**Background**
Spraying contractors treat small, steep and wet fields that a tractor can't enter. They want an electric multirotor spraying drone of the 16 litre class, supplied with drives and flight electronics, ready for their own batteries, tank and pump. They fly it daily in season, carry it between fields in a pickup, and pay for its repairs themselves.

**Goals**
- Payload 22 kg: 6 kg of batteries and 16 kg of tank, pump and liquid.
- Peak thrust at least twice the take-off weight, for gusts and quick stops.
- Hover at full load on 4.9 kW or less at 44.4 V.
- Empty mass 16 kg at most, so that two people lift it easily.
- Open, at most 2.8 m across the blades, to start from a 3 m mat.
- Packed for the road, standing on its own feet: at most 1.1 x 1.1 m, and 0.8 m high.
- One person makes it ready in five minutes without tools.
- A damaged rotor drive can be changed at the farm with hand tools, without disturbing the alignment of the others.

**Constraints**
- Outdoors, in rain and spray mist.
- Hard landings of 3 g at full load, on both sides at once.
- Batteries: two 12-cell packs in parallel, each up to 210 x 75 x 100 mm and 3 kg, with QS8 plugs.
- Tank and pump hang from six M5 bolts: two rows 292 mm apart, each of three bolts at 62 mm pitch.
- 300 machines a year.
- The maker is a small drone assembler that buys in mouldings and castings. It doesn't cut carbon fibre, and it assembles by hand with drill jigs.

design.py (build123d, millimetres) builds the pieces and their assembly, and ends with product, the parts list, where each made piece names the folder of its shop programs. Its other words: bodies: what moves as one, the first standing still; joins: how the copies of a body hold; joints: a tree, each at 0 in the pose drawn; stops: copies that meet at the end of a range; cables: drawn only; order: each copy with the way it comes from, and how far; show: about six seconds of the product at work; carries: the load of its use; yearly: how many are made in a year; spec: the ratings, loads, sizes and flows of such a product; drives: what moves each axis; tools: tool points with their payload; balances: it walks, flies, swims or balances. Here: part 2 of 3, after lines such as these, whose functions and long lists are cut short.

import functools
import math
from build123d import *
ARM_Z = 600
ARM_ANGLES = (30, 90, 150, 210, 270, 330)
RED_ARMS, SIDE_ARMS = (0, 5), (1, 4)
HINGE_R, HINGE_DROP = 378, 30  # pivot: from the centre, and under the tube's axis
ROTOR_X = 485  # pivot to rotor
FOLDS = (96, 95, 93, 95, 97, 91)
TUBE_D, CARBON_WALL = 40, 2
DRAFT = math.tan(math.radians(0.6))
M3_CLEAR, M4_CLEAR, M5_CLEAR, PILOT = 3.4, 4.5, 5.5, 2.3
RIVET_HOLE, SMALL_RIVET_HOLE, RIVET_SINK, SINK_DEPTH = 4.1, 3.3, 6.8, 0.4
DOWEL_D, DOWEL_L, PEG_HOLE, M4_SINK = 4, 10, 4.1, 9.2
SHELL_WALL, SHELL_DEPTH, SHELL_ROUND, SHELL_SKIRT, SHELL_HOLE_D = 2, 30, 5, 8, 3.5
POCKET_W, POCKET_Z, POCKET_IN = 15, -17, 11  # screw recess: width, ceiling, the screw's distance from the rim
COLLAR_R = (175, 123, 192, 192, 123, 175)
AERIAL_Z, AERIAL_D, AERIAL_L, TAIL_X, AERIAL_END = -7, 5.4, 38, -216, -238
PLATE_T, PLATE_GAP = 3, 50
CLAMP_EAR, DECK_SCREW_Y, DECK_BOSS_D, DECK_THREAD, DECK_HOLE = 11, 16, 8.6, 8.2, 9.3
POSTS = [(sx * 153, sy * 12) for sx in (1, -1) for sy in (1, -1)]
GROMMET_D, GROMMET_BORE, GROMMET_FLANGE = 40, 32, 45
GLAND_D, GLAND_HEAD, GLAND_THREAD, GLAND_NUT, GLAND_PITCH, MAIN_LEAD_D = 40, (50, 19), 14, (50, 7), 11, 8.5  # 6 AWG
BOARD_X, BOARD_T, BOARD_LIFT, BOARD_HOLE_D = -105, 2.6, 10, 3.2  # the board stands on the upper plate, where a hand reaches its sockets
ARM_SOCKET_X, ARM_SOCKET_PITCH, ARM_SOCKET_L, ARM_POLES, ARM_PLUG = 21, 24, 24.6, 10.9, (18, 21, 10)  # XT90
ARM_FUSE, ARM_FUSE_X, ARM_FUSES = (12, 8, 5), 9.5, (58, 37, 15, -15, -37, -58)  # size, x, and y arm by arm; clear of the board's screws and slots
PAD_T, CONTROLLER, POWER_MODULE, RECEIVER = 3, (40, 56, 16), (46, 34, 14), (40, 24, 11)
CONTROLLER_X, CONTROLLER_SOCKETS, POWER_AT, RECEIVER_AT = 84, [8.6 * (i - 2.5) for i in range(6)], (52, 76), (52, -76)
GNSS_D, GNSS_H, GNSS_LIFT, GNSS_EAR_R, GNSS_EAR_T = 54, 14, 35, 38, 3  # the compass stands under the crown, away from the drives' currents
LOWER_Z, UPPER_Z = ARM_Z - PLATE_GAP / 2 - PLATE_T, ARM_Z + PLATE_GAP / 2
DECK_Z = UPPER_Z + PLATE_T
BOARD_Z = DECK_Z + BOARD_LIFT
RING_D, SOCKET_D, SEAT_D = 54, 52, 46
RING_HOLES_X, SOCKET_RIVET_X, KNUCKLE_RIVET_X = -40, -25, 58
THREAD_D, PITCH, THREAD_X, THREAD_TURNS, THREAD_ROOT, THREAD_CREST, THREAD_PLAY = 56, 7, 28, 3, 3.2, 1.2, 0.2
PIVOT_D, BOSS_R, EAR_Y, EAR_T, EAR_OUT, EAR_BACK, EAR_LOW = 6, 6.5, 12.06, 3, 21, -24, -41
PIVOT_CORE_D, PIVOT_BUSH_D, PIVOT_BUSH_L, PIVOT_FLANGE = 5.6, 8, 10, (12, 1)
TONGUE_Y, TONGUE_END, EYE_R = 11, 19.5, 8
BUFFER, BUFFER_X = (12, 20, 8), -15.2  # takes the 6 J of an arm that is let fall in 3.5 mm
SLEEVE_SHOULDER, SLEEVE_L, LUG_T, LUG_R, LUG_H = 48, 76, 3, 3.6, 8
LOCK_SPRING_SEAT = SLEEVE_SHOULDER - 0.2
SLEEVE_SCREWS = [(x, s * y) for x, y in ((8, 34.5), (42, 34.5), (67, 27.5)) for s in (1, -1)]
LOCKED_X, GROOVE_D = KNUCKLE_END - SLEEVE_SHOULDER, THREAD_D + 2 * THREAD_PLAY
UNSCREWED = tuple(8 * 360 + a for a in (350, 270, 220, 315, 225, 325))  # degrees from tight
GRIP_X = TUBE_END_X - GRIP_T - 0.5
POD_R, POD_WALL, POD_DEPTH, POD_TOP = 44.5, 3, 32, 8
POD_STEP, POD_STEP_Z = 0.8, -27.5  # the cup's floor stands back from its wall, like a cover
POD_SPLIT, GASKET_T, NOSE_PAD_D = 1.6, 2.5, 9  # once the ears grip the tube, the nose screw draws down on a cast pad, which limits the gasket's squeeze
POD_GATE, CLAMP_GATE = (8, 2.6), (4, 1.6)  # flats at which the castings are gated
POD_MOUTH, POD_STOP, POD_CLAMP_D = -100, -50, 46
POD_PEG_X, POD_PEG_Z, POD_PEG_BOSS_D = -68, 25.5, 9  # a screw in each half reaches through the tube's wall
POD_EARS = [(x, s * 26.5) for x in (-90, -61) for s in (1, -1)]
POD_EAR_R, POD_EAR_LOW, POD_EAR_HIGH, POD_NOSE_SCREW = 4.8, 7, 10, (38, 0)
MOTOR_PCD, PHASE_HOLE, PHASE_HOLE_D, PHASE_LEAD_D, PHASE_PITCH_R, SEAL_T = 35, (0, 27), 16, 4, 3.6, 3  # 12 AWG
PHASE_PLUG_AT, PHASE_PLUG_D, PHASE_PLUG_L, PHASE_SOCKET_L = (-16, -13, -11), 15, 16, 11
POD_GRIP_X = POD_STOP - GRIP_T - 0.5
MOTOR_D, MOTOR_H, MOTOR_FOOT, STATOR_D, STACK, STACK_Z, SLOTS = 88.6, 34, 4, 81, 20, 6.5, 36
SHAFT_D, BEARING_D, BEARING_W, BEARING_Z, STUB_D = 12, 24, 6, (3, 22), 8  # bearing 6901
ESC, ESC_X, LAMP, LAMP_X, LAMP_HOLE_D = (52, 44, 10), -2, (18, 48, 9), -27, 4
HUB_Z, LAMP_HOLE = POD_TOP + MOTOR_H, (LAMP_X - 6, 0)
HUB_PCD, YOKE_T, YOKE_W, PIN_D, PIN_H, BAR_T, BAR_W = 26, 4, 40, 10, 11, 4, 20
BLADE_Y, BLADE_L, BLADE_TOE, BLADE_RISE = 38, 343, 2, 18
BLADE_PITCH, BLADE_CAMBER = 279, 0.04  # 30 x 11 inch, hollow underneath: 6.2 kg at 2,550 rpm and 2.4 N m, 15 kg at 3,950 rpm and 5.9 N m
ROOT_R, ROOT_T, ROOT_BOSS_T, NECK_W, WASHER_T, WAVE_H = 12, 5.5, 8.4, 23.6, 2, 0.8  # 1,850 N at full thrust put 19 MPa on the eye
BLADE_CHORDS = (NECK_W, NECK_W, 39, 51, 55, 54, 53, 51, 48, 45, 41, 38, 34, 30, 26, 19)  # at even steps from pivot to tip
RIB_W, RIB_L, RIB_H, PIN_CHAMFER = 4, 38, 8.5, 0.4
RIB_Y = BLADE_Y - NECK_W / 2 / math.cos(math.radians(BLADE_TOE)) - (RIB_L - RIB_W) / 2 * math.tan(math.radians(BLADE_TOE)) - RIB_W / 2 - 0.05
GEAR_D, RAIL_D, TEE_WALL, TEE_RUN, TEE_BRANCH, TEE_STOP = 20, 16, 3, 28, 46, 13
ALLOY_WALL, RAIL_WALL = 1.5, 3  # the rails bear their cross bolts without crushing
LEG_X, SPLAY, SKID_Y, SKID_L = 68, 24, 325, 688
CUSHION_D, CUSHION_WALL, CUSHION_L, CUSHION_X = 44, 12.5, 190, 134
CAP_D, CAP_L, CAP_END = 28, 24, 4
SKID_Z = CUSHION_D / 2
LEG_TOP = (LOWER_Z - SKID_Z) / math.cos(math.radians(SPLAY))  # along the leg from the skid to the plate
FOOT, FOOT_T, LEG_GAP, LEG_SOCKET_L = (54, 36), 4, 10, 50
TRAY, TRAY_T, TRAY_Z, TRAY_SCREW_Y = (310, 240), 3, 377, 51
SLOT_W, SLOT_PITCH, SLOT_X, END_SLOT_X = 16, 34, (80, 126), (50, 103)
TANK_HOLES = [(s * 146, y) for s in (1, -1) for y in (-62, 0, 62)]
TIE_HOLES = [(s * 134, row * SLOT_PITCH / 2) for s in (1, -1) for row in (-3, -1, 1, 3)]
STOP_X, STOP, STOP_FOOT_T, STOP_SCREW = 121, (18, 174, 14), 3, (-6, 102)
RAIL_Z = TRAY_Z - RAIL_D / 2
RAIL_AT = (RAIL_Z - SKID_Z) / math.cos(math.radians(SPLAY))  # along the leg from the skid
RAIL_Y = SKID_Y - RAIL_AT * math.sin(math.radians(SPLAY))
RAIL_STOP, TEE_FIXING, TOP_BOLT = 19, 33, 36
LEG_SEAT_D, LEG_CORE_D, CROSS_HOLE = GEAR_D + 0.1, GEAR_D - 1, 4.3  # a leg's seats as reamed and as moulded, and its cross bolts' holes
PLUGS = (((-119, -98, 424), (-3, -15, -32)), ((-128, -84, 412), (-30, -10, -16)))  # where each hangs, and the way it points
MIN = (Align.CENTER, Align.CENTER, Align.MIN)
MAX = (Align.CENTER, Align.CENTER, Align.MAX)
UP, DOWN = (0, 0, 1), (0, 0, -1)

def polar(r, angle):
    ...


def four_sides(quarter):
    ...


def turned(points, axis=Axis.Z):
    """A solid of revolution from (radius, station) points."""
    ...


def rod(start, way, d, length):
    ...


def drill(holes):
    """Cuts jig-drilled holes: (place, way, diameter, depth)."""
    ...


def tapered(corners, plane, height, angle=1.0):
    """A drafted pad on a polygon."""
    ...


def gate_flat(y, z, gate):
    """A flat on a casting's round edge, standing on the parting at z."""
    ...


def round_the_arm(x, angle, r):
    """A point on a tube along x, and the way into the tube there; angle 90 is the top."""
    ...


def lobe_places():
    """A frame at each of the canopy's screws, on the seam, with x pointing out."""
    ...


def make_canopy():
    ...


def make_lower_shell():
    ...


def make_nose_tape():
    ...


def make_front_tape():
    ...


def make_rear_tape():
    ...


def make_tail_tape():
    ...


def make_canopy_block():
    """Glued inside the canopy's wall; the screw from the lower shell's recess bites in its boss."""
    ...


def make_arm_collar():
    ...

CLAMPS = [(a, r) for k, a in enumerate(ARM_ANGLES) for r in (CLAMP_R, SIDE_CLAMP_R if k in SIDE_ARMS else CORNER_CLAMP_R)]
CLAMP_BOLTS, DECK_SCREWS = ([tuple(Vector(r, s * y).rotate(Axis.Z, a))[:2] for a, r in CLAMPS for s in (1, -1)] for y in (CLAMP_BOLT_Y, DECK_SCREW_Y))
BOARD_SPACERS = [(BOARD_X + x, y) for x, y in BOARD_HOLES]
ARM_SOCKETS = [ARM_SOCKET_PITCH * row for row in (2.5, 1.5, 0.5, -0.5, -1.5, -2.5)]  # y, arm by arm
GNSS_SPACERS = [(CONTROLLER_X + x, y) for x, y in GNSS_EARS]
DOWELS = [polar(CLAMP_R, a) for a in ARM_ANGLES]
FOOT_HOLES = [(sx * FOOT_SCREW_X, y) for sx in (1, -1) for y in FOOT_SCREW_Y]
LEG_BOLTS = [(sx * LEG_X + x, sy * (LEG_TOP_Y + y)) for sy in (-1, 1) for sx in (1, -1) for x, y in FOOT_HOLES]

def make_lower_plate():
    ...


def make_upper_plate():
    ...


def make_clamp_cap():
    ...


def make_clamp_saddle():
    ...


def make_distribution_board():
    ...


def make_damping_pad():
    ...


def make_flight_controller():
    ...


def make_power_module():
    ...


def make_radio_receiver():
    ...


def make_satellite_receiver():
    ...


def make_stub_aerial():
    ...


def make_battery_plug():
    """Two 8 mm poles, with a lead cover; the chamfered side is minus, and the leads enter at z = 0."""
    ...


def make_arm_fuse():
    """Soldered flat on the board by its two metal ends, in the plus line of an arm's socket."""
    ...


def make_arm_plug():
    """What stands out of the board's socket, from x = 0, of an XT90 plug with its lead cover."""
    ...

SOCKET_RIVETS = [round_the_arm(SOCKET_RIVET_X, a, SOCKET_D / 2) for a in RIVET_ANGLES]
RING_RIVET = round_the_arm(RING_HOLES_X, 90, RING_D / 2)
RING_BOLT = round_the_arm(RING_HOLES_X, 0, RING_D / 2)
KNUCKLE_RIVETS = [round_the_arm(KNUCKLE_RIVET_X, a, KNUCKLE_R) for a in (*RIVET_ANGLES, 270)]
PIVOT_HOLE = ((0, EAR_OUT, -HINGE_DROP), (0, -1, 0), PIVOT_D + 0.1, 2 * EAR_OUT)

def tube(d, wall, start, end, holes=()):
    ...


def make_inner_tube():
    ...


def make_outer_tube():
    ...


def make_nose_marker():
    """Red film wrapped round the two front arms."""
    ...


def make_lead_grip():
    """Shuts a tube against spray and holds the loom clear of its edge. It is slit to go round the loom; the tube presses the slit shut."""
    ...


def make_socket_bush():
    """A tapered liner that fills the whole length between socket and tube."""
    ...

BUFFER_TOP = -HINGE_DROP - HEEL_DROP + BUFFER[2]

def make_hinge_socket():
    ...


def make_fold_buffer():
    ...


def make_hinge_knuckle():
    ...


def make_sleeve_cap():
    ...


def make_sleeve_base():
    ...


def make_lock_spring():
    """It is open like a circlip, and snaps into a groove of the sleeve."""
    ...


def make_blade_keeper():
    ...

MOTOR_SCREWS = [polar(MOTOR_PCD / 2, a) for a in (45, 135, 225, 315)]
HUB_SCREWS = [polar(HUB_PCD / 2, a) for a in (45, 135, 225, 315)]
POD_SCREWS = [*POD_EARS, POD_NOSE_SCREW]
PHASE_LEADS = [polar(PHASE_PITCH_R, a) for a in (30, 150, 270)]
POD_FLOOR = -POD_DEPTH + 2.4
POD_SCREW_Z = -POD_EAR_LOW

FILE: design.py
def pod_clamp(side, ear_height):
    """Half of the tube clamp with its four ears, on one side of the split."""
    face = Plane((0, 0, side * POD_SPLIT / 2), x_dir=(1, 0, 0), z_dir=(0, 0, side))
    r, end = POD_CLAMP_D / 2, POD_STOP + 3 if side > 0 else -36
    with BuildPart(mode=Mode.PRIVATE) as clamp:
        add(turned([(0, POD_MOUTH), (r - 3.2, POD_MOUTH), (r, POD_MOUTH + 0.6), (r, end - 0.8), (0, end + 0.6)], Axis.X))
        split(bisect_by=face)
        y = POD_EARS[0][1] + 1.5
        add(tapered([(POD_EARS[0][0], -y), (-34, -y), (-34, y), (POD_EARS[0][0], y)], face, 4, 3))
        for x, y in POD_EARS:
            with BuildSketch(Plane.XY.offset(side * POD_SPLIT / 2)) as ear:
                with Locations((x, y - math.copysign(5, y))):
                    SlotCenterToCenter(10, 2 * POD_EAR_R, rotation=90)
            extrude(ear.sketch, amount=side * (ear_height - POD_SPLIT / 2), taper=2)
        with Locations((POD_PEG_X, 0)):
            add(turned([(0, side * (r - 3)), (POD_PEG_BOSS_D / 2 + 0.5, side * (r - 3)), (POD_PEG_BOSS_D / 2, side * POD_PEG_Z), (0, side * POD_PEG_Z)]))
    return clamp.part


@functools.cache
def mount_casting():
    low, under, clamp = POD_SPLIT / 2, POD_TOP - POD_WALL - 0.5, pod_clamp(1, POD_EAR_HIGH)
    with BuildPart(mode=Mode.PRIVATE) as room:
        with BuildSketch(Plane.XY.offset(low)) as rim:
            Circle(POD_R - POD_WALL)
            with Locations(POD_NOSE_SCREW):
                Circle(6, mode=Mode.SUBTRACT)
            fillet([v for v in rim.vertices() if abs(v.Y) > 1], 2.5)
        extrude(amount=under - low, taper=5)
        fillet(room.edges().group_by(Axis.Z)[-1], 1)
    with BuildPart() as mount:
        add(turned([(0, low), (POD_R, low), (POD_R - 0.3, POD_TOP - 0.8), (POD_R - 1.1, POD_TOP), (0, POD_TOP)]))
        add([clamp, gate_flat(POD_R, low, POD_GATE)])
        add(room.part, mode=Mode.SUBTRACT)
        with Locations((*POD_NOSE_SCREW, low)):
            Cone(NOSE_PAD_D / 2 - 0.2, NOSE_PAD_D / 2, POD_SPLIT - 0.2, align=MAX)
        add(turned([(0, POD_MOUTH - 1), (TUBE_D / 2, POD_MOUTH - 1), (TUBE_D / 2, POD_STOP), (0, POD_STOP + 1)], Axis.X), mode=Mode.SUBTRACT)
        with Locations((*PHASE_HOLE, low)):
            Cone(PHASE_HOLE_D / 2 + 0.7, PHASE_HOLE_D / 2, POD_TOP, align=MIN, mode=Mode.SUBTRACT)
    return mount.part


def make_motor_mount():
    casting = mount_casting()
    with BuildPart() as mount:
        add(casting)
        with Locations(*MOTOR_SCREWS):
            Cylinder(M4_CLEAR / 2, POD_TOP, align=MIN, mode=Mode.SUBTRACT)
        with Locations(*POD_SCREWS):
            Cylinder(2, 2 * POD_EAR_HIGH, mode=Mode.SUBTRACT)  # M4
        with Locations((POD_PEG_X, 0)):
            Cylinder(2, POD_PEG_Z, align=MIN, mode=Mode.SUBTRACT)  # M4
    return mount.part


@functools.cache
def cup_casting():
    top, clamp, x = -POD_SPLIT / 2, pod_clamp(-1, POD_EAR_LOW), POD_NOSE_SCREW[0]

    def flute(r, z):
        with BuildPart(mode=Mode.PRIVATE) as part:
            with BuildSketch(Plane.XY.offset(z)) as section:
                with Locations((x + 6, 0)):
                    SlotCenterToCenter(12, 2 * r)
            extrude(section.sketch, amount=-POD_DEPTH - 2, taper=-2)
        return part.part

    with BuildPart(mode=Mode.PRIVATE) as room:
        add(turned([(0, top), (POD_R - POD_WALL, top), (POD_R - POD_WALL - 1.2, POD_FLOOR), (0, POD_FLOOR)]))
        fillet(room.edges().group_by(Axis.Z)[0], 2.5)
        add(flute(6.6, 1), mode=Mode.SUBTRACT)
    recess = flute(4.6, POD_SCREW_Z)
    with BuildPart() as cup:
        add(turned([(0, top), (POD_R, top), (POD_R - 1, POD_STEP_Z), (POD_R - 1 - POD_STEP, POD_STEP_Z), (POD_R - 1.2 - POD_STEP, -POD_DEPTH), (0, -POD_DEPTH)]))
        fillet(cup.edges().group_by(Axis.Z)[0], 3.5)
        add([clamp, gate_flat(POD_R, top, POD_GATE)])
        with BuildSketch(Plane.XY.offset(-POD_DEPTH)) as pad:
            with Locations((4, 0)):
                RectangleRounded(16, 28, 3)
        extrude(pad.sketch, amount=-2, taper=8)  # blank pad for a nozzle stem
        add([room.part, recess], mode=Mode.SUBTRACT)
        add(rod((POD_MOUTH - 1, 0, 0), (1, 0, 0), TUBE_D, 72), mode=Mode.SUBTRACT)
    return cup.part


def make_controller_cup():
    casting = cup_casting()
    with BuildPart() as cup:
        add(casting)
        with Locations(*POD_SCREWS):
            Cylinder(M4_CLEAR / 2, POD_EAR_LOW, align=MAX, mode=Mode.SUBTRACT)
        with Locations((POD_PEG_X, 0)):
            Cylinder(2, POD_PEG_Z, align=MAX, mode=Mode.SUBTRACT)  # M4
        with Locations((*LAMP_HOLE, POD_FLOOR)):
            Cylinder(LAMP_HOLE_D / 2, 8, mode=Mode.SUBTRACT)
    return cup.part


def make_pod_gasket():
    """Runs round the pod, and its two tails end against the tube."""
    with BuildPart() as gasket:
        with BuildSketch():
            Circle(POD_R + 0.2)
            with Locations((POD_STOP + 7, 0)):
                Rectangle(26, TUBE_D + 8)
            Circle(POD_R - POD_WALL - 0.2, mode=Mode.SUBTRACT)
            with Locations(POD_NOSE_SCREW):
                Circle(NOSE_PAD_D / 2, mode=Mode.SUBTRACT)
            with Locations((-POD_R, 0)):
                Rectangle(30, TUBE_D - 0.4, mode=Mode.SUBTRACT)
        extrude(amount=GASKET_T)
    return gasket.part


def make_phase_seal():
    """Shuts the deck round the motor's three leads, whose contacts click into their plug afterwards."""
    with BuildPart() as seal:
        with BuildSketch():
            Circle(PHASE_HOLE_D / 2 + 0.7)
            with Locations(*PHASE_LEADS):
                Circle(PHASE_LEAD_D / 2 - 0.15, mode=Mode.SUBTRACT)
        extrude(amount=SEAL_T)
    return seal.part


def phase_plug_section(grow=0):
    with BuildSketch(Plane.YZ, mode=Mode.PRIVATE) as section:
        Circle(PHASE_PLUG_D / 2 - 1.5 + grow)
        with Locations((0, PHASE_PLUG_D / 2 - 1.5)):
            Rectangle(2 + 2 * grow, 1.6 + 2 * grow)  # key
    return section.sketch


def make_phase_plug():
    """Its shoulder lies on x = 0, and the leads enter from +x."""
    nose = phase_plug_section()
    with BuildPart() as plug:
        add(rod((0, 0, 0), (1, 0, 0), PHASE_PLUG_D, PHASE_PLUG_L))
        extrude(nose, amount=PHASE_SOCKET_L - 3, dir=(-1, 0, 0))
    return plug.part


def make_speed_controller():
    """The arm's loom is potted into it, and so is the socket of the motor's plug."""
    (x, y, z), mouth = PHASE_PLUG_AT, phase_plug_section(0.05)
    with BuildPart() as esc:
        with BuildSketch():
            RectangleRounded(ESC[0], ESC[1], 5)
        extrude(amount=ESC[2])
        with Locations((0, 4, ESC[2]), (11, 1, ESC[2])):
            Cylinder(4, 10, align=MIN)  # potted capacitors
        with Locations((x - ESC_X, y, z - POD_FLOOR)):
            Box(PHASE_SOCKET_L, PHASE_PLUG_D + 1, 2 * (z - POD_FLOOR - ESC[2]), align=(Align.MAX, Align.CENTER, Align.CENTER))
        extrude(Pos(x - ESC_X, y, z - POD_FLOOR) * mouth, amount=PHASE_SOCKET_L - 3, dir=(-1, 0, 0), mode=Mode.SUBTRACT)
    return esc.part


def make_navigation_lamp():
    with BuildPart() as lamp:
        with BuildSketch():
            RectangleRounded(LAMP[0], LAMP[1], 6)
        extrude(amount=-LAMP[2], taper=8)
        fillet(lamp.edges().group_by(Axis.Z)[0], 2.5)
        with Locations(*[(0, y, -LAMP[2]) for y in range(-15, 16, 6)]):
            Box(LAMP[0], 1.2, 1.6, mode=Mode.SUBTRACT)  # flutes that spread the light
    return lamp.part


def make_motor_foot():
    with BuildPart() as foot:
        Cylinder(MOTOR_D / 2 - 0.8, MOTOR_FOOT, align=MIN)
        with PolarLocations(PHASE_HOLE[1], 4):
            Cylinder(10, MOTOR_FOOT, align=MIN, mode=Mode.SUBTRACT)
        Cylinder(BEARING_D / 2 + 2.5, BEARING_Z[1] + BEARING_W, align=MIN)
        with Locations(*MOTOR_SCREWS):
            Cylinder(4, 8, align=MIN)
            Cylinder(2, 8, align=MIN, mode=Mode.SUBTRACT)  # M4
        Cylinder(BEARING_D / 2 - 1.5, MOTOR_H, align=MIN, mode=Mode.SUBTRACT)
        Cylinder(BEARING_D / 2, BEARING_Z[0] + BEARING_W, align=MIN, mode=Mode.SUBTRACT)
        with Locations((0, 0, BEARING_Z[1])):
            Cylinder(BEARING_D / 2, BEARING_W, align=MIN, mode=Mode.SUBTRACT)
    return foot.part


def make_motor_stator():
    with BuildPart() as stator:
        with BuildSketch(Plane.XY.offset(STACK_Z)):
            Circle(STATOR_D / 2)
            with PolarLocations(36.5, SLOTS):
                Rectangle(12, 1.2, mode=Mode.SUBTRACT)  # between the coils
            Circle(27, mode=Mode.SUBTRACT)
        extrude(amount=STACK)
        add(turned([(30.8, STACK_Z - 2), (39, STACK_Z - 2), (39, STACK_Z + STACK + 2), (30.8, STACK_Z + STACK + 2)]))  # end turns
        add(turned([(BEARING_D / 2 + 2.5, 13), (27.5, 13), (27.5, 17), (BEARING_D / 2 + 2.5, 17)]))
    return stator.part


def make_motor_bearing():
    inner, outer = SHAFT_D / 2 + 0.02, BEARING_D / 2
    with BuildPart() as bearing:
        add(turned([(inner, 0), (inner + 1.9, 0), (inner + 1.9, 0.4), (outer - 1.6, 0.4), (outer - 1.6, 0), (outer, 0), (outer, BEARING_W), (outer - 1.6, BEARING_W),
                    (outer - 1.6, BEARING_W - 0.4), (inner + 1.9, BEARING_W - 0.4), (inner + 1.9, BEARING_W), (inner, BEARING_W)]))
    return bearing.part


def make_motor_bell():
    r, gap, skirt, roof, shaft = MOTOR_D / 2, STATOR_D / 2 + 0.4, MOTOR_FOOT + 1, STACK_Z + STACK + 2.6, SHAFT_D / 2
    top_race = BEARING_Z[1] + BEARING_W + 0.05
    with BuildPart() as bell:
        add(turned([(0, 1), (shaft + 1.8, 1), (shaft + 1.8, BEARING_Z[0] - 0.05), (shaft, BEARING_Z[0] - 0.05), (shaft, top_race), (shaft + 1.8, top_race), (shaft + 1.8, roof), (gap + 2, roof), (gap + 2, STACK_Z + STACK),
                    (gap, STACK_Z + STACK), (gap, STACK_Z), (gap + 2, STACK_Z), (gap + 2, skirt), (r, skirt), (r, roof + 1), (r - 1.5, roof + 2.4), (21, roof + 3), (18, MOTOR_H),
                    (STUB_D / 2 - 0.02, MOTOR_H), (STUB_D / 2 - 0.02, MOTOR_H + 3), (STUB_D / 2 - 0.5, MOTOR_H + 3.5), (0, MOTOR_H + 3.5)]))
        with BuildSketch(Plane.XY.offset(roof - 0.5)):
            with PolarLocations(31, 6):
                RectangleRounded(13, 19, 4)  # cooling windows
        extrude(amount=6, mode=Mode.SUBTRACT)
        with Locations(*[(x, y, MOTOR_H) for x, y in HUB_SCREWS]):
            Cylinder(1.5, 5, align=MAX, mode=Mode.SUBTRACT)  # M3
    return bell.part


def yoke_outline():
    with BuildSketch(mode=Mode.PRIVATE) as outline:
        Polygon(*four_sides(((YOKE_W / 2, RIB_Y + 5), (8, BLADE_Y + 11))), align=None)
        fillet(outline.vertices(), 7)
    return outline.sketch


def make_hub_yoke():
    outline = yoke_outline()
    with BuildPart() as yoke:
        extrude(outline, amount=YOKE_T, dir=(0, 0, 1))
        with BuildSketch(Plane.XY.offset(YOKE_T)):
            with Locations((0, RIB_Y), (0, -RIB_Y)):
                SlotOverall(RIB_L, RIB_W)  # stops of the blades
        extrude(amount=RIB_H)
        with Locations((0, BLADE_Y), (0, -BLADE_Y)):
            Cylinder(PIN_D / 2, YOKE_T + PIN_H, align=MIN)
        chamfer(yoke.edges().group_by(Axis.Z)[-1], PIN_CHAMFER)
        with Locations((0, BLADE_Y), (0, -BLADE_Y)):
            Cylinder(2.5, YOKE_T + PIN_H, align=MIN, mode=Mode.SUBTRACT)  # M5
        with Locations(*HUB_SCREWS):
            Cylinder(M3_CLEAR / 2, YOKE_T, align=MIN, mode=Mode.SUBTRACT)
        Cylinder(STUB_D / 2, YOKE_T, align=MIN, mode=Mode.SUBTRACT)
    return yoke.part


def make_hub_bar():
    with BuildPart() as bar:
        with BuildSketch():
            SlotCenterToCenter(2 * BLADE_Y, BAR_W, rotation=90)
            with Locations((0, BLADE_Y), (0, -BLADE_Y)):
                Circle(M5_CLEAR / 2, mode=Mode.SUBTRACT)
            with Locations((0, BLADE_Y / 2), (0, -BLADE_Y / 2)):
                SlotOverall(20, 9, rotation=90, mode=Mode.SUBTRACT)
            Circle(STUB_D / 2, mode=Mode.SUBTRACT)
        extrude(amount=BAR_T)
    return bar.part


FOIL_STEPS = [0, 0.06, 0.18, 0.35, 0.6, 0.85, 1]  # shares of the chord, from the leading edge
FOIL_RISE, NECK_RISE = (0, 0.5, 0.88, 1, 0.78, 0.33, 0), (0, 0.55, 0.92, 1, 1, 0.85, 0)


def blade_sections(hand):
    """Upper and lower points of each section, from the flat neck to the aerofoil; hand 1 has its leading edge at +y."""
    out = []
    for i, chord in enumerate(BLADE_CHORDS):
        x, foil = BLADE_L * i / (len(BLADE_CHORDS) - 1), (0, 0, 0.45, 0.9)[i] if i < 4 else 1
        slope, rise = foil * BLADE_PITCH / (2 * math.pi * (x + BLADE_Y)), BLADE_RISE * (max(i - 1, 0) / (len(BLADE_CHORDS) - 2)) ** 1.3
        edge, neck, hollow = 1.3 - 0.8 * foil, (1 - foil) * 0.7, foil * BLADE_CAMBER * chord
        crown = neck + foil * min(3.4, 0.065 * chord)
        at = lambda u, h: Vector(x, hand * (0.5 - u) * chord, rise + (0.5 - u) * chord * slope + h)
        steps = list(zip(FOIL_STEPS, FOIL_RISE, NECK_RISE))
        out.append(([at(u, hollow * f + edge + crown * (foil * f + (1 - foil) * n)) for u, f, n in steps], [at(u, hollow * f - edge - neck * n) for u, f, n in steps]))
    return out


@functools.cache
def blade(hand):
    """hand 1 turns anticlockwise seen from above."""
    sections = [Wire([Edge.make_spline(upper, parameters=FOIL_STEPS), Edge.make_line(upper[-1], lower[-1]),
                      Edge.make_spline(lower[::-1], parameters=[1 - u for u in FOIL_STEPS[::-1]]), Edge.make_line(lower[0], upper[0])]) for upper, lower in blade_sections(hand)]
    t, boss = ROOT_T / 2, ROOT_BOSS_T / 2
    with BuildPart() as part:
        add(Solid.make_loft(sections))
        Cylinder(PIN_D / 2 + 2, 2 * ROOT_BOSS_T, rotation=(0, 0, 180), mode=Mode.SUBTRACT)
        eye = [(PIN_D / 2 + 0.1, boss - 0.3), (PIN_D / 2 + 0.4, boss), (8.8, boss), (9.2, t), (ROOT_R - 0.8, t), (ROOT_R, t - 0.8)]
        add(turned([*((r, -z) for r, z in eye), *eye[::-1]]), rotation=(0, 0, 180))
    return part.part


def make_anticlockwise_blade():
    return blade(1)


def make_clockwise_blade():
    return blade(-1)


# ---------------------------------------------------------------- landing gear
# A leg runs along x from its skid's axis; its z is the outer face.

TEE_R = GEAR_D / 2 + TEE_WALL
LEG_RIVET = round_the_arm(RAIL_AT + 4, 90, TEE_R)
LEG_CROSS_BOLTS = [round_the_arm(x, 90, TEE_R) for x in (TEE_FIXING, LEG_TOP - TOP_BOLT)]
LEG_HOLES = [(*LEG_RIVET, RIVET_HOLE, 8), *((*place, CROSS_HOLE, 2 * TEE_R) for place in LEG_CROSS_BOLTS)]
SKID_HOLES = [(*round_the_arm(s * LEG_X, 90, TEE_R + 0.5), RIVET_HOLE, 8) for s in (1, -1)]
RAIL_HOLES = [*[(*round_the_arm(s * (RAIL_Y - TEE_FIXING), 0, RAIL_D / 2), M4_CLEAR, RAIL_D) for s in (1, -1)], *[(*round_the_arm(s * TRAY_SCREW_Y, 90, RAIL_D / 2), M4_CLEAR, RAIL_D) for s in (1, -1)]]
RAIL_ANGLE = -(90 - SPLAY)  # from the leg, in its xz plane


def make_leg():
    return tube(GEAR_D, ALLOY_WALL, TEE_STOP, LEG_TOP - LEG_GAP, LEG_HOLES)


def make_skid():
    return tube(GEAR_D, ALLOY_WALL, -SKID_L / 2, SKID_L / 2, SKID_HOLES)


def make_tray_rail():
    return tube(RAIL_D, RAIL_WALL, RAIL_STOP - RAIL_Y, RAIL_Y - RAIL_STOP, RAIL_HOLES)


def make_skid_cushion():
    return tube(CUSHION_D, CUSHION_WALL, 0, CUSHION_L)


def make_skid_cap():
    r, bore = CAP_D / 2, GEAR_D / 2 - 0.35
    with BuildPart() as cap:
        add(turned([(0, 0), (bore, 0), (bore, CAP_END - CAP_L + 1), (bore + 0.8, CAP_END - CAP_L), (r, CAP_END - CAP_L), (r - 0.6, CAP_END), (0, CAP_END)]))
        fillet(cap.edges().group_by(Axis.Z)[-1], 2.5)
    return cap.part


def tube_seat(d, start, end):
    """A moulded seat for a tube along z: snug at start, with draft and a lead-in toward the end."""
    r = d / 2 + 0.05
    wide = r + (end - 0.6 - start) * DRAFT
    return turned([(0, start), (r, start), (wide, end - 0.6), (wide + 0.6, end), (0, end)])


def ream_leg_seat(start, end):
    """The cone that the drill's point leaves is the leg's stop."""
    add(turned([(0, start - 0.3 * LEG_SEAT_D), (LEG_SEAT_D / 2, start), (LEG_SEAT_D / 2, end + 1), (0, end + 1)]), mode=Mode.SUBTRACT)


def mouth(way):
    return Plane((0, 0, 0), x_dir=(0, 1, 0), z_dir=way)


# Each mouth of a tee: its frame, and where the seat of the tube starts and ends
SKID_TEE_MOUTHS = [(mouth((1, 0, 0)), 0, TEE_RUN / 2), (mouth((-1, 0, 0)), 0, TEE_RUN / 2), (mouth(UP), TEE_STOP, TEE_BRANCH)]
RAIL_TEE_MOUTHS = [(mouth((1, 0, 0)), 0, TEE_RUN / 2 + 4), (mouth((-1, 0, 0)), 0, TEE_RUN / 2)]
SADDLE = mouth((polar(1, RAIL_ANGLE)[0], 0, polar(1, RAIL_ANGLE)[1]))  # z runs along the rail, and x out of the saddle's open side
RAIL_BOSS = RAIL_D / 2 + TEE_WALL
SKID_TEE_HOLES = [((0, -TEE_R, TEE_FIXING), (0, 1, 0), CROSS_HOLE, 2 * TEE_R), ((0, TEE_R + 0.5, 0), (0, -1, 0), RIVET_HOLE, 6)]
RAIL_TEE_HOLES = [(*round_the_arm(4, 90, TEE_R), RIVET_HOLE, 6), (tuple(SADDLE.from_local_coords((-RAIL_BOSS, 0, TEE_FIXING))), (0, 1, 0), M4_CLEAR, 6)]


def tee_seat(frame, start, end):
    """A seat with a shoulder takes a leg's end: it has stock for reaming, and is cored on through to the cross bore."""
    seat = tube_seat(LEG_CORE_D if start else GEAR_D, start, end)
    return frame * (seat.fuse(turned([(0, 0), (8.4, 0), (8.6, start), (0, start)])) if start else seat)


def skid_tee_moulding():
    seats = [tee_seat(*m) for m in SKID_TEE_MOUTHS]
    with BuildPart() as tee:
        add(rod((-TEE_RUN / 2, 0, 0), (1, 0, 0), 2 * TEE_R + 1, TEE_RUN))
        add(rod((0, 0, 0), UP, 2 * TEE_R, TEE_BRANCH))
        for seat in seats:
            add(seat, mode=Mode.SUBTRACT)
    return tee.part


def make_skid_tee():
    moulding = skid_tee_moulding()
    with BuildPart() as tee:
        add(moulding)
        ream_leg_seat(TEE_STOP, TEE_BRANCH)
        drill(SKID_TEE_HOLES)
    return tee.part


def rail_channel():
    """The open seat of the rail, up to the wall round the leg."""
    r, end, face = RAIL_D / 2 + 0.05, TEE_BRANCH + 20, Plane((0, 0, 0), x_dir=SADDLE.z_dir, z_dir=(0, 1, 0))
    with BuildPart(mode=Mode.PRIVATE) as channel:
        add(rod((0, 0, 0), SADDLE.z_dir, 2 * r, end))
        add(tapered([(0, -r), (end, -r), (end, r), (0, r)], face, 12, -1))
        split(bisect_by=Plane((0, 0, -TEE_R - 0.3), z_dir=(0, 0.02, -1)))
    return channel.part

def rail_tee_moulding():
    seats, channel, face = [tee_seat(*m) for m in RAIL_TEE_MOUTHS], rail_channel(), Plane((0, 0, 0), x_dir=SADDLE.z_dir, z_dir=(0, 1, 0))
    with BuildPart() as tee:
        add(SADDLE * turned([(0, 0), (RAIL_BOSS, 0), (RAIL_BOSS, TEE_BRANCH), (0, TEE_BRANCH + 0.5)]))
        split(bisect_by=face, keep=Keep.BOTTOM)
        add(tapered([(0, -RAIL_BOSS), (TEE_BRANCH, -RAIL_BOSS), (TEE_BRANCH + 0.5, 0), (TEE_BRANCH, RAIL_BOSS), (0, RAIL_BOSS)], face, 6))
        add(rod((-TEE_RUN / 2, 0, 0), (1, 0, 0), 2 * TEE_R, TEE_RUN / 2 + RAIL_TEE_MOUTHS[0][2]))
        add([*seats, channel], mode=Mode.SUBTRACT)
    return tee.part


def make_rail_tee():
    moulding = rail_tee_moulding()
    with BuildPart() as tee:
        add(moulding)
        drill(RAIL_TEE_HOLES)
    return tee.part


# The leg socket's z runs down the leg from the plate, and its y is the leg's outer face.
FOOT_FACE = Plane((0, 0, 0), x_dir=(1, 0, 0), z_dir=(0, *polar(1, 90 + SPLAY)))
LEG_SOCKET_HOLES = [((0, TEE_R, TOP_BOLT), (0, -1, 0), CROSS_HOLE, 2 * TEE_R), *[(tuple(FOOT_FACE.from_local_coords(p)), tuple(FOOT_FACE.z_dir), M4_CLEAR, FOOT_T) for p in FOOT_HOLES]]


def leg_socket_moulding():
    with BuildPart(mode=Mode.PRIVATE) as boss:
        add(turned([(0, -12), (TEE_R + (TOP_BOLT + 12) * DRAFT, -12), (TEE_R - (LEG_SOCKET_L - TOP_BOLT) * DRAFT, LEG_SOCKET_L), (0, LEG_SOCKET_L)]))
        split(bisect_by=FOOT_FACE.offset(1))
    with BuildPart() as socket:
        with BuildSketch(FOOT_FACE) as top:
            RectangleRounded(FOOT[0], FOOT[1] + 4, 6)
        with BuildSketch(Plane(FOOT_FACE.origin + Vector(0, 0, FOOT_T / FOOT_FACE.z_dir.Z), FOOT_FACE.x_dir, FOOT_FACE.z_dir)) as under:
            RectangleRounded(FOOT[0] - 0.2, FOOT[1] + 3.8, 5.9)
        loft([top.sketch, under.sketch], ruled=True)
        add(boss.part)
        add([tube_seat(LEG_CORE_D, LEG_GAP, LEG_SOCKET_L), turned([(0, -8), (8.2, -8), (8.5, LEG_GAP), (0, LEG_GAP)])], mode=Mode.SUBTRACT)
    return socket.part


def make_leg_socket():
    moulding = leg_socket_moulding()
    with BuildPart() as socket:
        add(moulding)
        ream_leg_seat(LEG_GAP, LEG_SOCKET_L)
        drill(LEG_SOCKET_HOLES)
    return socket.part


TRAY_SCREWS = [(sx * LEG_X, sy * TRAY_SCREW_Y) for sx in (1, -1) for sy in (1, -1)]
TRAY_SLOTS = [(s * (start + end) / 2, row * SLOT_PITCH, end - start) for row in range(-3, 4) for start, end in [END_SLOT_X if abs(row) == 3 else SLOT_X] for s in (1, -1)]
STOP_SCREWS = [(sx * (STOP_X + STOP_SCREW[0]), sy * STOP_SCREW[1]) for sx in (1, -1) for sy in (1, -1)]


def make_battery_tray():
    with BuildPart() as tray:
        with BuildSketch():
            RectangleRounded(*TRAY, 14)
            for x, y, length in TRAY_SLOTS:
                with Locations((x, y)):
                    SlotOverall(length, SLOT_W, mode=Mode.SUBTRACT)
            with Locations(*TRAY_SCREWS, *STOP_SCREWS):
                Circle(M4_CLEAR / 2, mode=Mode.SUBTRACT)
            with Locations(*TANK_HOLES):
                Circle(M5_CLEAR / 2, mode=Mode.SUBTRACT)
            with Locations(*TIE_HOLES):
                Circle(M3_CLEAR / 2, mode=Mode.SUBTRACT)
        extrude(amount=TRAY_T)
        with Locations(*[(x, y, TRAY_T) for x, y in TRAY_SCREWS]):
            CounterSinkHole(M4_CLEAR / 2, M4_SINK / 2, counter_sink_angle=90)  # the packs lie flat over these heads
    return tray.part


def make_battery_stop():
    w, length, h = STOP
    with BuildPart() as stop:
        with BuildSketch():
            RectangleRounded(w, length, 3)
        extrude(amount=h, taper=1)
        with BuildSketch():
            with Locations(*[(STOP_SCREW[0] / 2, s * (STOP_SCREW[1] - 7)) for s in (1, -1)]):
                RectangleRounded(w + 4, 28, 4)
        extrude(amount=STOP_FOOT_T, taper=1)
        with BuildSketch(Plane.XY.offset(h)):
            with GridLocations(0, SLOT_PITCH, 1, 5):
                RectangleRounded(w - 5, SLOT_PITCH - 2.2, 2)
        extrude(amount=2.5 - h, taper=1, mode=Mode.SUBTRACT)
        with Locations(*[(STOP_SCREW[0], s * STOP_SCREW[1]) for s in (1, -1)]):
            Cylinder(M4_CLEAR / 2, STOP_FOOT_T, align=MIN, mode=Mode.SUBTRACT)
    return stop.part


# ---------------------------------------------------------------- standard parts

def make_screw(kind, d, length):
    """ISO 4762 ("cap") or ISO 7380 ("button")."""
    head, high, key = {("cap", 3): (5.5, 3, 2.5), ("cap", 4): (7, 4, 3), ("button", 3): (5.7, 1.65, 2), ("button", 4): (7.6, 2.2, 2.5), ("cap", 5): (8.5, 5, 4)}[kind, d]
    crown = [(head / 2, 0.9 * high), (0.45 * head, high)] if kind == "cap" else [(head / 2, 0.15 * high), (0.45 * head, 0.4 * high), (0.35 * head, 0.75 * high), (0.21 * head, high)]
    with BuildPart() as screw:
        add(turned([(0, -length), (0.38 * d, -length), (d / 2, 0.12 * d - length), (d / 2, 0), (head / 2, 0), *crown, (0, high)]))
        with BuildSketch(Plane.XY.offset(high)):
            RegularPolygon(key / 2, 6, major_radius=False)
        extrude(amount=-0.55 * high, mode=Mode.SUBTRACT)
    return screw.part


def make_sunk_screw(length):
    """ISO 10642 M4; z = 0 is the top of its head."""
    with BuildPart() as screw:
        add(turned([(0, -length), (1.6, -length), (2, 0.4 - length), (2, -2.48), (4.48, 0), (0, 0)]))
        with BuildSketch():
            RegularPolygon(1.25, 6, major_radius=False)
        extrude(amount=-1.8, mode=Mode.SUBTRACT)
    return screw.part


def make_dowel():
    r = DOWEL_D / 2
    with BuildPart() as dowel:
        add(turned([(0, 0), (r - 0.4, 0), (r, 0.4), (r, DOWEL_L - 0.4), (r - 0.4, DOWEL_L), (0, DOWEL_L)]))
    return dowel.part


def make_tapping_screw(length):
    with BuildPart() as screw:
        add(turned([(0, -length), (0.3, -length), (1.45, 2.3 - length), (1.45, 0), (2.75, 0), (2.75, 1.4), (1.8, 2.4), (0, 2.4)]))
        with Locations((0, 0, 2.4)):
            Box(3, 0.6, 2.4, mode=Mode.SUBTRACT)
            Box(0.6, 3, 2.4, mode=Mode.SUBTRACT)
    return screw.part


def make_lock_nut(d):
    flats, body, high = {4: (7, 3.2, 5), 5: (8, 4.7, 6.2)}[d]
    with BuildPart() as nut:
        with BuildSketch():
            RegularPolygon(flats / 2, 6, major_radius=False)
        extrude(amount=body)
        with Locations((0, 0, body)):
            Cone(0.47 * flats, 0.4 * flats, high - body, align=MIN)
        Cylinder(d / 2, high, align=MIN, mode=Mode.SUBTRACT)
    return nut.part


def make_flange_nut():
    """M4, with a nylon insert."""
    plain = make_lock_nut(4)
    with BuildPart() as nut:
        add(Pos(0, 0, 0.8) * plain)
        add(turned([(2, 0), (5, 0), (5, 0.8), (3.4, 1.4), (2, 1.4)]))
    return nut.part


def make_pivot_bush():
    """Its flange stands on z = 0."""
    (flange, t), bore, r = PIVOT_FLANGE, PIVOT_D / 2 + 0.02, PIVOT_BUSH_D / 2
    with BuildPart() as bush:
        add(turned([(bore, t - PIVOT_BUSH_L), (r - 0.3, t - PIVOT_BUSH_L), (r, t + 0.6 - PIVOT_BUSH_L), (r, 0), (flange / 2, 0), (flange / 2, t - 0.3), (flange / 2 - 0.3, t), (bore + 0.3, t), (bore, t - 0.3)]))
    return bush.part


def make_ring(bore, outside, thick):
    """A washer or round spacer."""
    with BuildPart() as ring:
        Cylinder(outside / 2, thick, align=MIN)
        Cylinder(bore / 2, thick, align=MIN, mode=Mode.SUBTRACT)
    return ring.part


def make_pivot_bolt():
    """Shoulder screw 6 x 40, M5, ISO 7379; z = 0 under its head."""
    r = PIVOT_D / 2
    with BuildPart() as bolt:
        add(turned([(0, -49.5), (2, -49.5), (2.5, -49), (2.5, -42.4), (1.93, -42.4), (1.93, -40), (r - 0.2, -40), (r, -39.8), (r, 0), (5, 0), (5, 4.1), (4.6, 4.5), (0, 4.5)]))
        with BuildSketch(Plane.XY.offset(4.5)):
            RegularPolygon(1.5, 6, major_radius=False)
        extrude(amount=-2.4, mode=Mode.SUBTRACT)
    return bolt.part


def make_rivet(d, grip, sunk=False):
    """A blind rivet as set, with the stump of its mandrel."""
    r = d / 2
    head = [(r, -SINK_DEPTH - 1.06), (2.1 * r, -SINK_DEPTH), (0.3 * d, -SINK_DEPTH), (0.3 * d, -1), (0, -1)] if sunk else [(r, 0), (2.1 * r, 0), (2.1 * r, 0.6), (1.35 * r, 1.4), (0.3 * d, 1.7), (0.3 * d, 0.4), (0, 0.4)]
    with BuildPart() as rivet:
        add(turned([(0, -grip - 1.1 * d), (0.9 * r, -grip - 1.1 * d), (1.08 * r, -grip - 0.8 * d), (1.45 * r, -grip - 0.3 * d), (1.35 * r, -grip - 0.45), (r, -grip - 0.2), *head]))
    return rivet.part


def make_grommet():
    """For a 3 mm panel, whose outer face lies on z = 0."""
    with BuildPart() as grommet:
        with Locations((0, 0, 1), (0, 0, -PLATE_T - 1)):
            Cylinder(GROMMET_FLANGE / 2, 2)
        fillet(grommet.edges(), 0.8)
        Cylinder(GROMMET_D / 2, PLATE_T, align=MAX)
        Cylinder(GROMMET_BORE / 2, 4 * PLATE_T, mode=Mode.SUBTRACT)
        fillet(grommet.edges().filter_by(GeomType.CIRCLE).filter_by(lambda e: abs(e.radius - GROMMET_BORE / 2) < 0.01), 0.4)
    return grommet.part


def make_gland():
    """Split, so that it closes round the four battery leads with their plugs on; it seals and grips them. Its thread points to -z."""
    with BuildPart() as gland:
        Cylinder(GLAND_HEAD[0] / 2, GLAND_HEAD[1], align=MIN)
        fillet(gland.edges().group_by(Axis.Z)[-1], 3)
        Cylinder(GLAND_D / 2, GLAND_THREAD, align=MAX)
        Cylinder(GROMMET_BORE / 2, GLAND_THREAD, align=MAX, mode=Mode.SUBTRACT)
        with GridLocations(GLAND_PITCH, GLAND_PITCH, 2, 2):
            Cylinder(MAIN_LEAD_D / 2, GLAND_HEAD[1], align=MIN, mode=Mode.SUBTRACT)
    return gland.part


def make_gland_nut():
    with BuildPart() as nut:
        with BuildSketch():
            RegularPolygon(GLAND_NUT[0] / 2, 6, major_radius=False)
            Circle(GLAND_D / 2, mode=Mode.SUBTRACT)
        extrude(amount=GLAND_NUT[1])
    return nut.part


# ---------------------------------------------------------------- places

def into(at, way):
    """The place of a screw or rivet that goes in along way, or of a nut that bears toward it."""
    return Plane(at, z_dir=-Vector(way)).location


ARMS = range(len(ARM_ANGLES))
SEAM = Pos(0, 0, ARM_Z)
INNER = [Rot(0, 0, a) * Pos(HINGE_R, 0, ARM_Z) for a in ARM_ANGLES]
OUTER = [arm * Pos(0, 0, -HINGE_DROP) * Rot(0, fold, 0) * Pos(0, 0, HINGE_DROP) for arm, fold in zip(INNER, FOLDS)]
SLEEVE_X = [LOCKED_X + PITCH * turn / 360 for turn in UNSCREWED]
SLEEVE = [arm * Pos(x, 0, 0) * Rot(turn, 0, 0) for arm, x, turn in zip(OUTER, SLEEVE_X, UNSCREWED)]
KEEPER = [arm * Plane.YZ.offset(x + SLEEVE_L).location for arm, x in zip(OUTER, SLEEVE_X)]
POD = [arm * Pos(ROTOR_X, 0, 0) for arm in OUTER]
MOTOR = [pod * Pos(0, 0, POD_TOP) for pod in POD]
HUB = [pod * Pos(0, 0, HUB_Z) for pod in POD]
PINS = [hub * Pos(0, s * BLADE_Y, YOKE_T) for hub in HUB for s in (1, -1)]
BLADES = [pin * Pos(0, 0, WASHER_T + ROOT_BOSS_T / 2) * Rot(0, 0, 180 + (-1) ** i * BLADE_TOE) for i, pin in enumerate(PINS)]
CORNERS = [(sx, sy) for sy in (-1, 1) for sx in (1, -1)]
LEGS = [Plane((sx * LEG_X, sy * SKID_Y, SKID_Z), x_dir=(0, -sy * polar(1, SPLAY)[1], polar(1, SPLAY)[0]), z_dir=(0, sy * polar(1, SPLAY)[0], polar(1, SPLAY)[1])).location for sx, sy in CORNERS]
SKID_TEES = [leg * Plane((0, 0, 0), x_dir=(0, -1, 0), z_dir=(1, 0, 0)).location for leg in LEGS]
RAIL_TEES = [leg * Pos(RAIL_AT, 0, 0) for leg in LEGS]
LEG_SOCKETS = [leg * Plane((LEG_TOP, 0, 0), x_dir=(0, -1, 0), z_dir=(-1, 0, 0)).location for leg in LEGS]
SKIDS = [Pos(0, sy * SKID_Y, SKID_Z) * Rot(sy * (90 + SPLAY), 0, 0) for sy in (-1, 1)]
RAILS = [Pos(sx * LEG_X, 0, RAIL_Z) * Rot(0, 0, 90) for sx in (1, -1)]
SKID_ENDS = [Pos(0, sy * SKID_Y, SKID_Z) * Rot(0, 0, 90 - 90 * sx) for sx, sy in CORNERS]
PLUG_PLACES = [Plane(at, z_dir=way, x_dir=Vector(way).cross(Vector(1, -0.4, 0.2))).location for at, way in PLUGS]
CLAMP_PLACES = [Rot(0, 0, a) * Pos(r, 0, ARM_Z) for a, r in CLAMPS]
RAIL_BOLTS = [tee * into(*RAIL_TEE_HOLES[1][:2]) for tee in RAIL_TEES]
CROSS_BOLTS = [leg * into(*place) for leg in LEGS for place in LEG_CROSS_BOLTS]
ARM_PLUGS = [Pos(BOARD_X + ARM_SOCKET_X + ARM_SOCKET_L, y, BOARD_Z + BOARD_T + ARM_PLUG[2] / 2) for y in ARM_SOCKETS]
GNSS_Z = DECK_Z + GNSS_LIFT
NUTS = {
    "leg": [bolt * into((0, 0, -2 * TEE_R), UP) for bolt in CROSS_BOLTS],
    "ring": [arm * into((RING_HOLES_X, -RING_D / 2, 0), (0, 1, 0)) for arm in INNER],
    "rail": [bolt * into((0, 0, -RAIL_BOSS - RAIL_D / 2), UP) for bolt in RAIL_BOLTS],
    "tray": [into((x, y, RAIL_Z - RAIL_D / 2), UP) for x, y in TRAY_SCREWS],
    "stop": [into((x, y, TRAY_Z), UP) for x, y in STOP_SCREWS],
}

if __name__ == "__main__":
    def copies(piece, places):
        return [place * piece for place in places]

    assembly = Compound(children=[
        Pos(0, 0, LOWER_Z) * make_lower_plate(),  # Lower plate-1
        Pos(0, 0, UPPER_Z) * make_upper_plate(),  # Upper plate-1
        SEAM * make_canopy(),  # Canopy-1
        SEAM * make_lower_shell(),  # Lower shell-1
        SEAM * make_nose_tape(),  # Nose tape-1
        *copies(make_front_tape(), [SEAM, SEAM * Rot(180, 0, 0)]),  # Front tape
        *copies(make_rear_tape(), [SEAM, SEAM * Rot(180, 0, 0)]),  # Rear tape
        SEAM * make_tail_tape(),  # Tail tape-1
        *copies(make_canopy_block(), [SEAM * p for p in lobe_places()]),  # Canopy block
        *copies(make_tapping_screw(9.5), [SEAM * p * into((0, 0, POCKET_Z), UP) for p in lobe_places()]),  # Canopy screw
        *copies(make_clamp_saddle(), [p * Rot(180, 0, 0) for p in CLAMP_PLACES]),  # Clamp saddle
        *copies(make_clamp_cap(), CLAMP_PLACES),  # Clamp cap
        *copies(make_screw("button", 4, 14), [into((x, y, LOWER_Z), UP) for x, y in CLAMP_BOLTS]),  # Saddle screw, thread lock
        *copies(make_screw("cap", 4, 20), [Pos(x, y, ARM_Z + CLAMP_EAR) for x, y in CLAMP_BOLTS]),  # Clamp bolt, thread lock
        *copies(make_screw("cap", 4, 10), [Pos(x, y, DECK_Z) for x, y in DECK_SCREWS]),  # Deck screw, thread lock
        *copies(make_dowel(), [Pos(x, y, z) for z in (LOWER_Z, DECK_Z - DOWEL_L) for x, y in DOWELS]),  # Root dowel
        *copies(make_lock_nut(4), [p for places in NUTS.values() for p in places]),  # Lock nut
        *copies(make_ring(3, 6, PLATE_GAP), [Pos(x, y, LOWER_Z + PLATE_T) for x, y in POSTS]),  # Spacer post
        *copies(make_screw("button", 3, 10), [*[into((x, y, ARM_Z - SHELL_DEPTH), UP) for x, y in POSTS], *[Pos(x, y, DECK_Z) for x, y in POSTS]]),  # Post screw, nylon patch
        Pos(BOARD_X, 0, BOARD_Z) * make_distribution_board(),  # Distribution board-1
        *copies(make_ring(3, 6, BOARD_LIFT), [Pos(x, y, DECK_Z) for x, y in BOARD_SPACERS]),  # Board spacer
        *copies(make_ring(3, 6, GNSS_LIFT), [Pos(x, y, DECK_Z) for x, y in GNSS_SPACERS]),  # Compass spacer
        *copies(make_screw("button", 3, 8), [*[into((x, y, UPPER_Z), UP) for x, y in BOARD_SPACERS + GNSS_SPACERS], *[Pos(x, y, GNSS_Z + GNSS_EAR_T) for x, y in GNSS_SPACERS]]),  # Spacer screw, nylon patch
        *copies(make_screw("button", 3, 6), [Pos(x, y, BOARD_Z + BOARD_T) for x, y in BOARD_SPACERS]),  # Board screw, thread lock
        *copies(make_arm_fuse(), [Pos(BOARD_X + ARM_FUSE_X, y, BOARD_Z + BOARD_T) for y in ARM_FUSES]),  # Arm fuse
        *copies(make_arm_plug(), ARM_PLUGS),  # Arm plug
        *copies(make_grommet(), [Pos(x, 0, DECK_Z) for x in (0, BOARD_X)]),  # Deck grommet
        into((BOARD_X, 0, LOWER_Z), UP) * make_gland(),  # Battery gland-1
        Pos(BOARD_X, 0, LOWER_Z + PLATE_T) * make_gland_nut(),  # Gland nut-1
        Pos(CONTROLLER_X, 0, DECK_Z) * make_damping_pad(),  # Damping pad-1
        Pos(CONTROLLER_X, 0, DECK_Z + PAD_T) * make_flight_controller(),  # Flight controller-1
        Pos(*POWER_AT, DECK_Z) * make_power_module(),  # Power module-1
        Pos(*RECEIVER_AT, DECK_Z) * make_radio_receiver(),  # Radio receiver-1
        Pos(CONTROLLER_X, 0, GNSS_Z) * make_satellite_receiver(),  # Satellite receiver-1
        SEAM * Plane((AERIAL_END, 0, AERIAL_Z), z_dir=(1, 0, 0)).location * make_stub_aerial(),  # Stub aerial-1
        *copies(make_battery_plug(), PLUG_PLACES),  # Battery plug
        *copies(make_inner_tube(), INNER),  # Inner tube
        *copies(make_arm_collar(), [arm * Plane.YZ.offset(r - HINGE_R).location for arm, r in zip(INNER, COLLAR_R)]),  # Arm collar
        *copies(make_lead_grip(), [*[arm * Plane.YZ.offset(GRIP_X).location for arm in INNER], *[pod * Plane.YZ.offset(POD_GRIP_X).location for pod in POD]]),  # Lead grip
        *copies(make_socket_bush(), INNER),  # Socket bush
        *copies(make_hinge_socket(), INNER),  # Hinge socket
        *copies(make_rivet(4, 8), [arm * into(*p) for arm in INNER for p in SOCKET_RIVETS]),  # Socket rivet
        *copies(make_rivet(4, 9), [arm * into(*RING_RIVET) for arm in INNER]),  # Ring rivet
        *copies(make_screw("cap", 4, 60), [arm * into(*RING_BOLT) for arm in INNER]),  # Ring bolt
        *copies(make_pivot_bolt(), [arm * into(*PIVOT_HOLE[:2]) for arm in INNER]),  # Pivot bolt
        *copies(make_lock_nut(5), [arm * into((0, -EAR_OUT, -HINGE_DROP), (0, 1, 0)) for arm in INNER]),  # Pivot nut
        *copies(make_fold_buffer(), [arm * Pos(BUFFER_X, 0, BUFFER_TOP) for arm in INNER]),  # Fold buffer
        *copies(make_pivot_bush(), [arm * into((0, s * TONGUE_Y, -HINGE_DROP), (0, -s, 0)) for arm in OUTER for s in (1, -1)]),  # Pivot bush
        *copies(make_hinge_knuckle(), OUTER),  # Hinge knuckle
        *copies(make_outer_tube(), OUTER),  # Outer tube
        *copies(make_nose_marker(), [OUTER[k] for k in RED_ARMS]),  # Nose marker
        *copies(make_rivet(3.2, 5.4, True), [arm * into(*p) for arm in OUTER for p in KNUCKLE_RIVETS]),  # Knuckle rivet
        *copies(make_sleeve_cap(), SLEEVE),  # Sleeve cap
        *copies(make_sleeve_base(), SLEEVE),  # Sleeve base
        *copies(make_tapping_screw(9.5), [s * Pos(x, y, LUG_T) for s in SLEEVE for x, y in SLEEVE_SCREWS]),  # Sleeve screw
        *copies(make_lock_spring(), [s * Plane.YZ.offset(LOCK_SPRING_SEAT).location for s in SLEEVE]),  # Lock spring
        *copies(make_blade_keeper(), KEEPER),  # Blade keeper
        *copies(make_motor_mount(), POD),  # Motor mount
        *copies(make_controller_cup(), POD),  # Controller cup
        *copies(make_pod_gasket(), [pod * Pos(0, 0, -GASKET_T / 2) for pod in POD]),  # Pod gasket
        *copies(make_screw("cap", 4, 14), [pod * into((x, y, POD_SCREW_Z), UP) for pod in POD for x, y in POD_SCREWS]),  # Pod screw, thread lock
        *copies(make_screw("button", 4, 8), [pod * into((POD_PEG_X, 0, s * POD_PEG_Z), (0, 0, -s)) for pod in POD for s in (1, -1)]),  # Peg screw, thread lock
        *copies(make_phase_seal(), [pod * Pos(*PHASE_HOLE, POD_TOP - SEAL_T - 0.2) for pod in POD]),  # Phase seal
        *copies(make_phase_plug(), [pod * Pos(*PHASE_PLUG_AT) for pod in POD]),  # Phase plug
        *copies(make_speed_controller(), [pod * Pos(ESC_X, 0, POD_FLOOR) for pod in POD]),  # Speed controller
        *copies(make_navigation_lamp(), [pod * Pos(LAMP_X, 0, -POD_DEPTH) for pod in POD]),  # Navigation lamp
        *copies(make_motor_foot(), MOTOR),  # Motor foot
        *copies(make_motor_stator(), MOTOR),  # Motor stator
        *copies(make_motor_bearing(), [motor * Pos(0, 0, z) for motor in MOTOR for z in BEARING_Z]),  # Motor bearing
        *copies(make_motor_bell(), MOTOR),  # Motor bell
        *copies(make_screw("cap", 4, 10), [pod * into((x, y, POD_TOP - POD_WALL - 0.5), UP) for pod in POD for x, y in MOTOR_SCREWS]),  # Motor screw, thread lock
        *copies(make_hub_yoke(), HUB),  # Hub yoke
        *copies(make_screw("cap", 3, 8), [hub * Pos(x, y, YOKE_T) for hub in HUB for x, y in HUB_SCREWS]),  # Hub screw, thread lock
        *copies(make_ring(10.5, 20, WASHER_T), PINS),  # Blade washer
        *copies(make_anticlockwise_blade(), [p for i, p in enumerate(BLADES) if i // 2 % 2 == 0]),  # Anticlockwise blade
        *copies(make_clockwise_blade(), [p for i, p in enumerate(BLADES) if i // 2 % 2]),  # Clockwise blade
        *copies(make_ring(10.5, 17, WAVE_H), [pin * Pos(0, 0, PIN_H - WAVE_H) for pin in PINS]),  # Wave washer
        *copies(make_hub_bar(), [hub * Pos(0, 0, YOKE_T + PIN_H) for hub in HUB]),  # Hub bar
        *copies(make_screw("cap", 5, 16), [pin * Pos(0, 0, PIN_H + BAR_T) for pin in PINS]),  # Blade screw, thread lock
        *copies(make_leg(), LEGS),  # Leg
        *copies(make_leg_socket(), LEG_SOCKETS),  # Leg socket
        *copies(make_screw("button", 4, 14), [*[Pos(x, y, LOWER_Z + PLATE_T) for x, y in LEG_BOLTS], *[Pos(x, y, TRAY_Z + TRAY_T + STOP_FOOT_T) for x, y in STOP_SCREWS]]),  # Frame screw
        *copies(make_flange_nut(), [into((x, y, LOWER_Z - FOOT_T), UP) for x, y in LEG_BOLTS]),  # Foot nut
        *copies(make_rail_tee(), RAIL_TEES),  # Rail tee
        *copies(make_skid_tee(), SKID_TEES),  # Skid tee
        *copies(make_screw("button", 4, 35), CROSS_BOLTS),  # Leg bolt
        *copies(make_rivet(4, 4.6), [leg * into(*LEG_RIVET) for leg in LEGS]),  # Leg rivet
        *copies(make_rivet(4, 5), [tee * into(*SKID_TEE_HOLES[1][:2]) for tee in SKID_TEES]),  # Skid rivet
        *copies(make_skid(), SKIDS),  # Skid
        *copies(make_skid_cushion(), [end * Pos(CUSHION_X, 0, 0) for end in SKID_ENDS]),  # Skid cushion
        *copies(make_skid_cap(), [end * Plane.YZ.offset(SKID_L / 2).location for end in SKID_ENDS[::2]]),  # Front cap
        *copies(make_skid_cap(), [end * Plane.YZ.offset(SKID_L / 2).location for end in SKID_ENDS[1::2]]),  # Rear cap
        *copies(make_tray_rail(), RAILS),  # Tray rail
        *copies(make_screw("button", 4, 25), RAIL_BOLTS),  # Rail bolt
        Pos(0, 0, TRAY_Z) * make_battery_tray(),  # Battery tray-1
        *copies(make_sunk_screw(25), [Pos(x, y, TRAY_Z + TRAY_T - (M4_SINK - 8.96) / 2) for x, y in TRAY_SCREWS]),  # Tray screw
        *copies(make_battery_stop(), [Rot(0, 0, a) * Pos(STOP_X, 0, TRAY_Z + TRAY_T) for a in (0, 180)]),  # Battery stop
    ])


# ---------------------------------------------------------------- product

def point(place, *p):
    return [round(v, 3) for v in (place * Pos(*p)).position]


def way(place, *v):
    return [round(c, 5) for c in ((place * Pos(*v)).position - place.position).normalized()]


def of(name, k=0, each=1, skip=0):
    """The copies of a piece that belong to arm or corner k."""
    return [f"{name}-{skip + k * each + i + 1}" for i in range(each)]


def one(name, k):
    return f"{name}-{k + 1}"


def nuts(use, k=0, each=None):
    return of("Lock nut", k, each or len(NUTS[use]), sum(len(NUTS[u]) for u in list(NUTS)[:list(NUTS).index(use)]))


def marker(k):
    return [one("Nose marker", RED_ARMS.index(k))] if k in RED_ARMS else []


def blade_copy(k, i):
    return of("Clockwise blade" if k % 2 else "Anticlockwise blade", k // 2, 2)[i]


def put(names, direction=None, travel=20, place=Location()):
    step = {"put": [names] if isinstance(names, str) else names}
    return step | {"from": way(place, *direction), "travel": travel} if direction else step


def made(folder, material, finish, **more):
    return {"folder": folder, "material": material, "finish": finish, **more}


def tapped(d, pitch, places, start, end, male=False):
    return [{"male": male, "d": d, "pitch": pitch, "from": [x, y, start], "to": [x, y, end]} for x, y in places]


def stainless(name):
    return {"bought": name, "material": "stainless steel A2", "finish": "stainless steel"}


def rivet(name, grams):
    material, finish = ("stainless steel A2", "stainless steel") if "stainless" in name else ("aluminium AlMg3.5", "aluminium")
    return {"bought": name, "material": material, "finish": finish, "grams": grams, "set": True}


def unit(name, material, finish, grams, **more):
    return {"bought": name, "material": material, "finish": finish, "grams": grams, **more}


LAMINATE = "phenolic laminate"
NYLON, ALLOY, CASTING = "PA6-GF30", "aluminium 6061-T6", "aluminium A380"
BLACK, CARBON, WHITE, ANODISED, PAINTED = "#1b1b1d plastic", "#242427 plastic", "#f1f3f4 plastic", "black anodised", "#18181a paint"
MOTOR_NAME = "brushless outrunner motor 8120, 100 KV, 44.4 V, 15 kg thrust, sensorless"

pieces = {
    "Lower plate": made("lower_plate", LAMINATE, CARBON),
    "Upper plate": made("upper_plate", LAMINATE, CARBON),
    "Canopy": made("canopy", "ASA", WHITE),
    "Lower shell": made("lower_shell", "ASA", WHITE),
    "Canopy block": made("canopy_block", "ASA", WHITE),
    "Clamp saddle": made("clamp_saddle", CASTING, PAINTED),
    "Clamp cap": made("clamp_cap", CASTING, PAINTED),
    "Distribution board": made("distribution_board", "FR4", "green"),
    "Damping pad": made("damping_pad", "foam", "dark grey foam"),
    "Inner tube": made("inner_tube", LAMINATE, CARBON),
    "Outer tube": made("outer_tube", LAMINATE, CARBON),
    "Lead grip": made("lead_grip", "rubber EPDM", "black rubber"),
    "Arm collar": made("arm_collar", "rubber EPDM", "black rubber"),
    "Socket bush": made("socket_bush", ALLOY, ANODISED),
    "Hinge socket": made("hinge_socket", NYLON, BLACK),
    "Hinge knuckle": made("hinge_knuckle", NYLON, BLACK),
    "Sleeve cap": made("sleeve_cap", NYLON, BLACK),
    "Sleeve base": made("sleeve_base", NYLON, BLACK),
    "Blade keeper": made("blade_keeper", "foam", "#2b2a2b foam"),
    "Motor mount": made("motor_mount", CASTING, PAINTED),
    "Controller cup": made("controller_cup", CASTING, PAINTED),
    "Pod gasket": made("pod_gasket", "foam", "#1d1d1f foam"),
    "Phase seal": made("phase_seal", "rubber EPDM", "black rubber"),
    "Hub yoke": made("hub_yoke", "aluminium 7075-T6", ANODISED),
    "Hub bar": made("hub_bar", ALLOY, ANODISED),
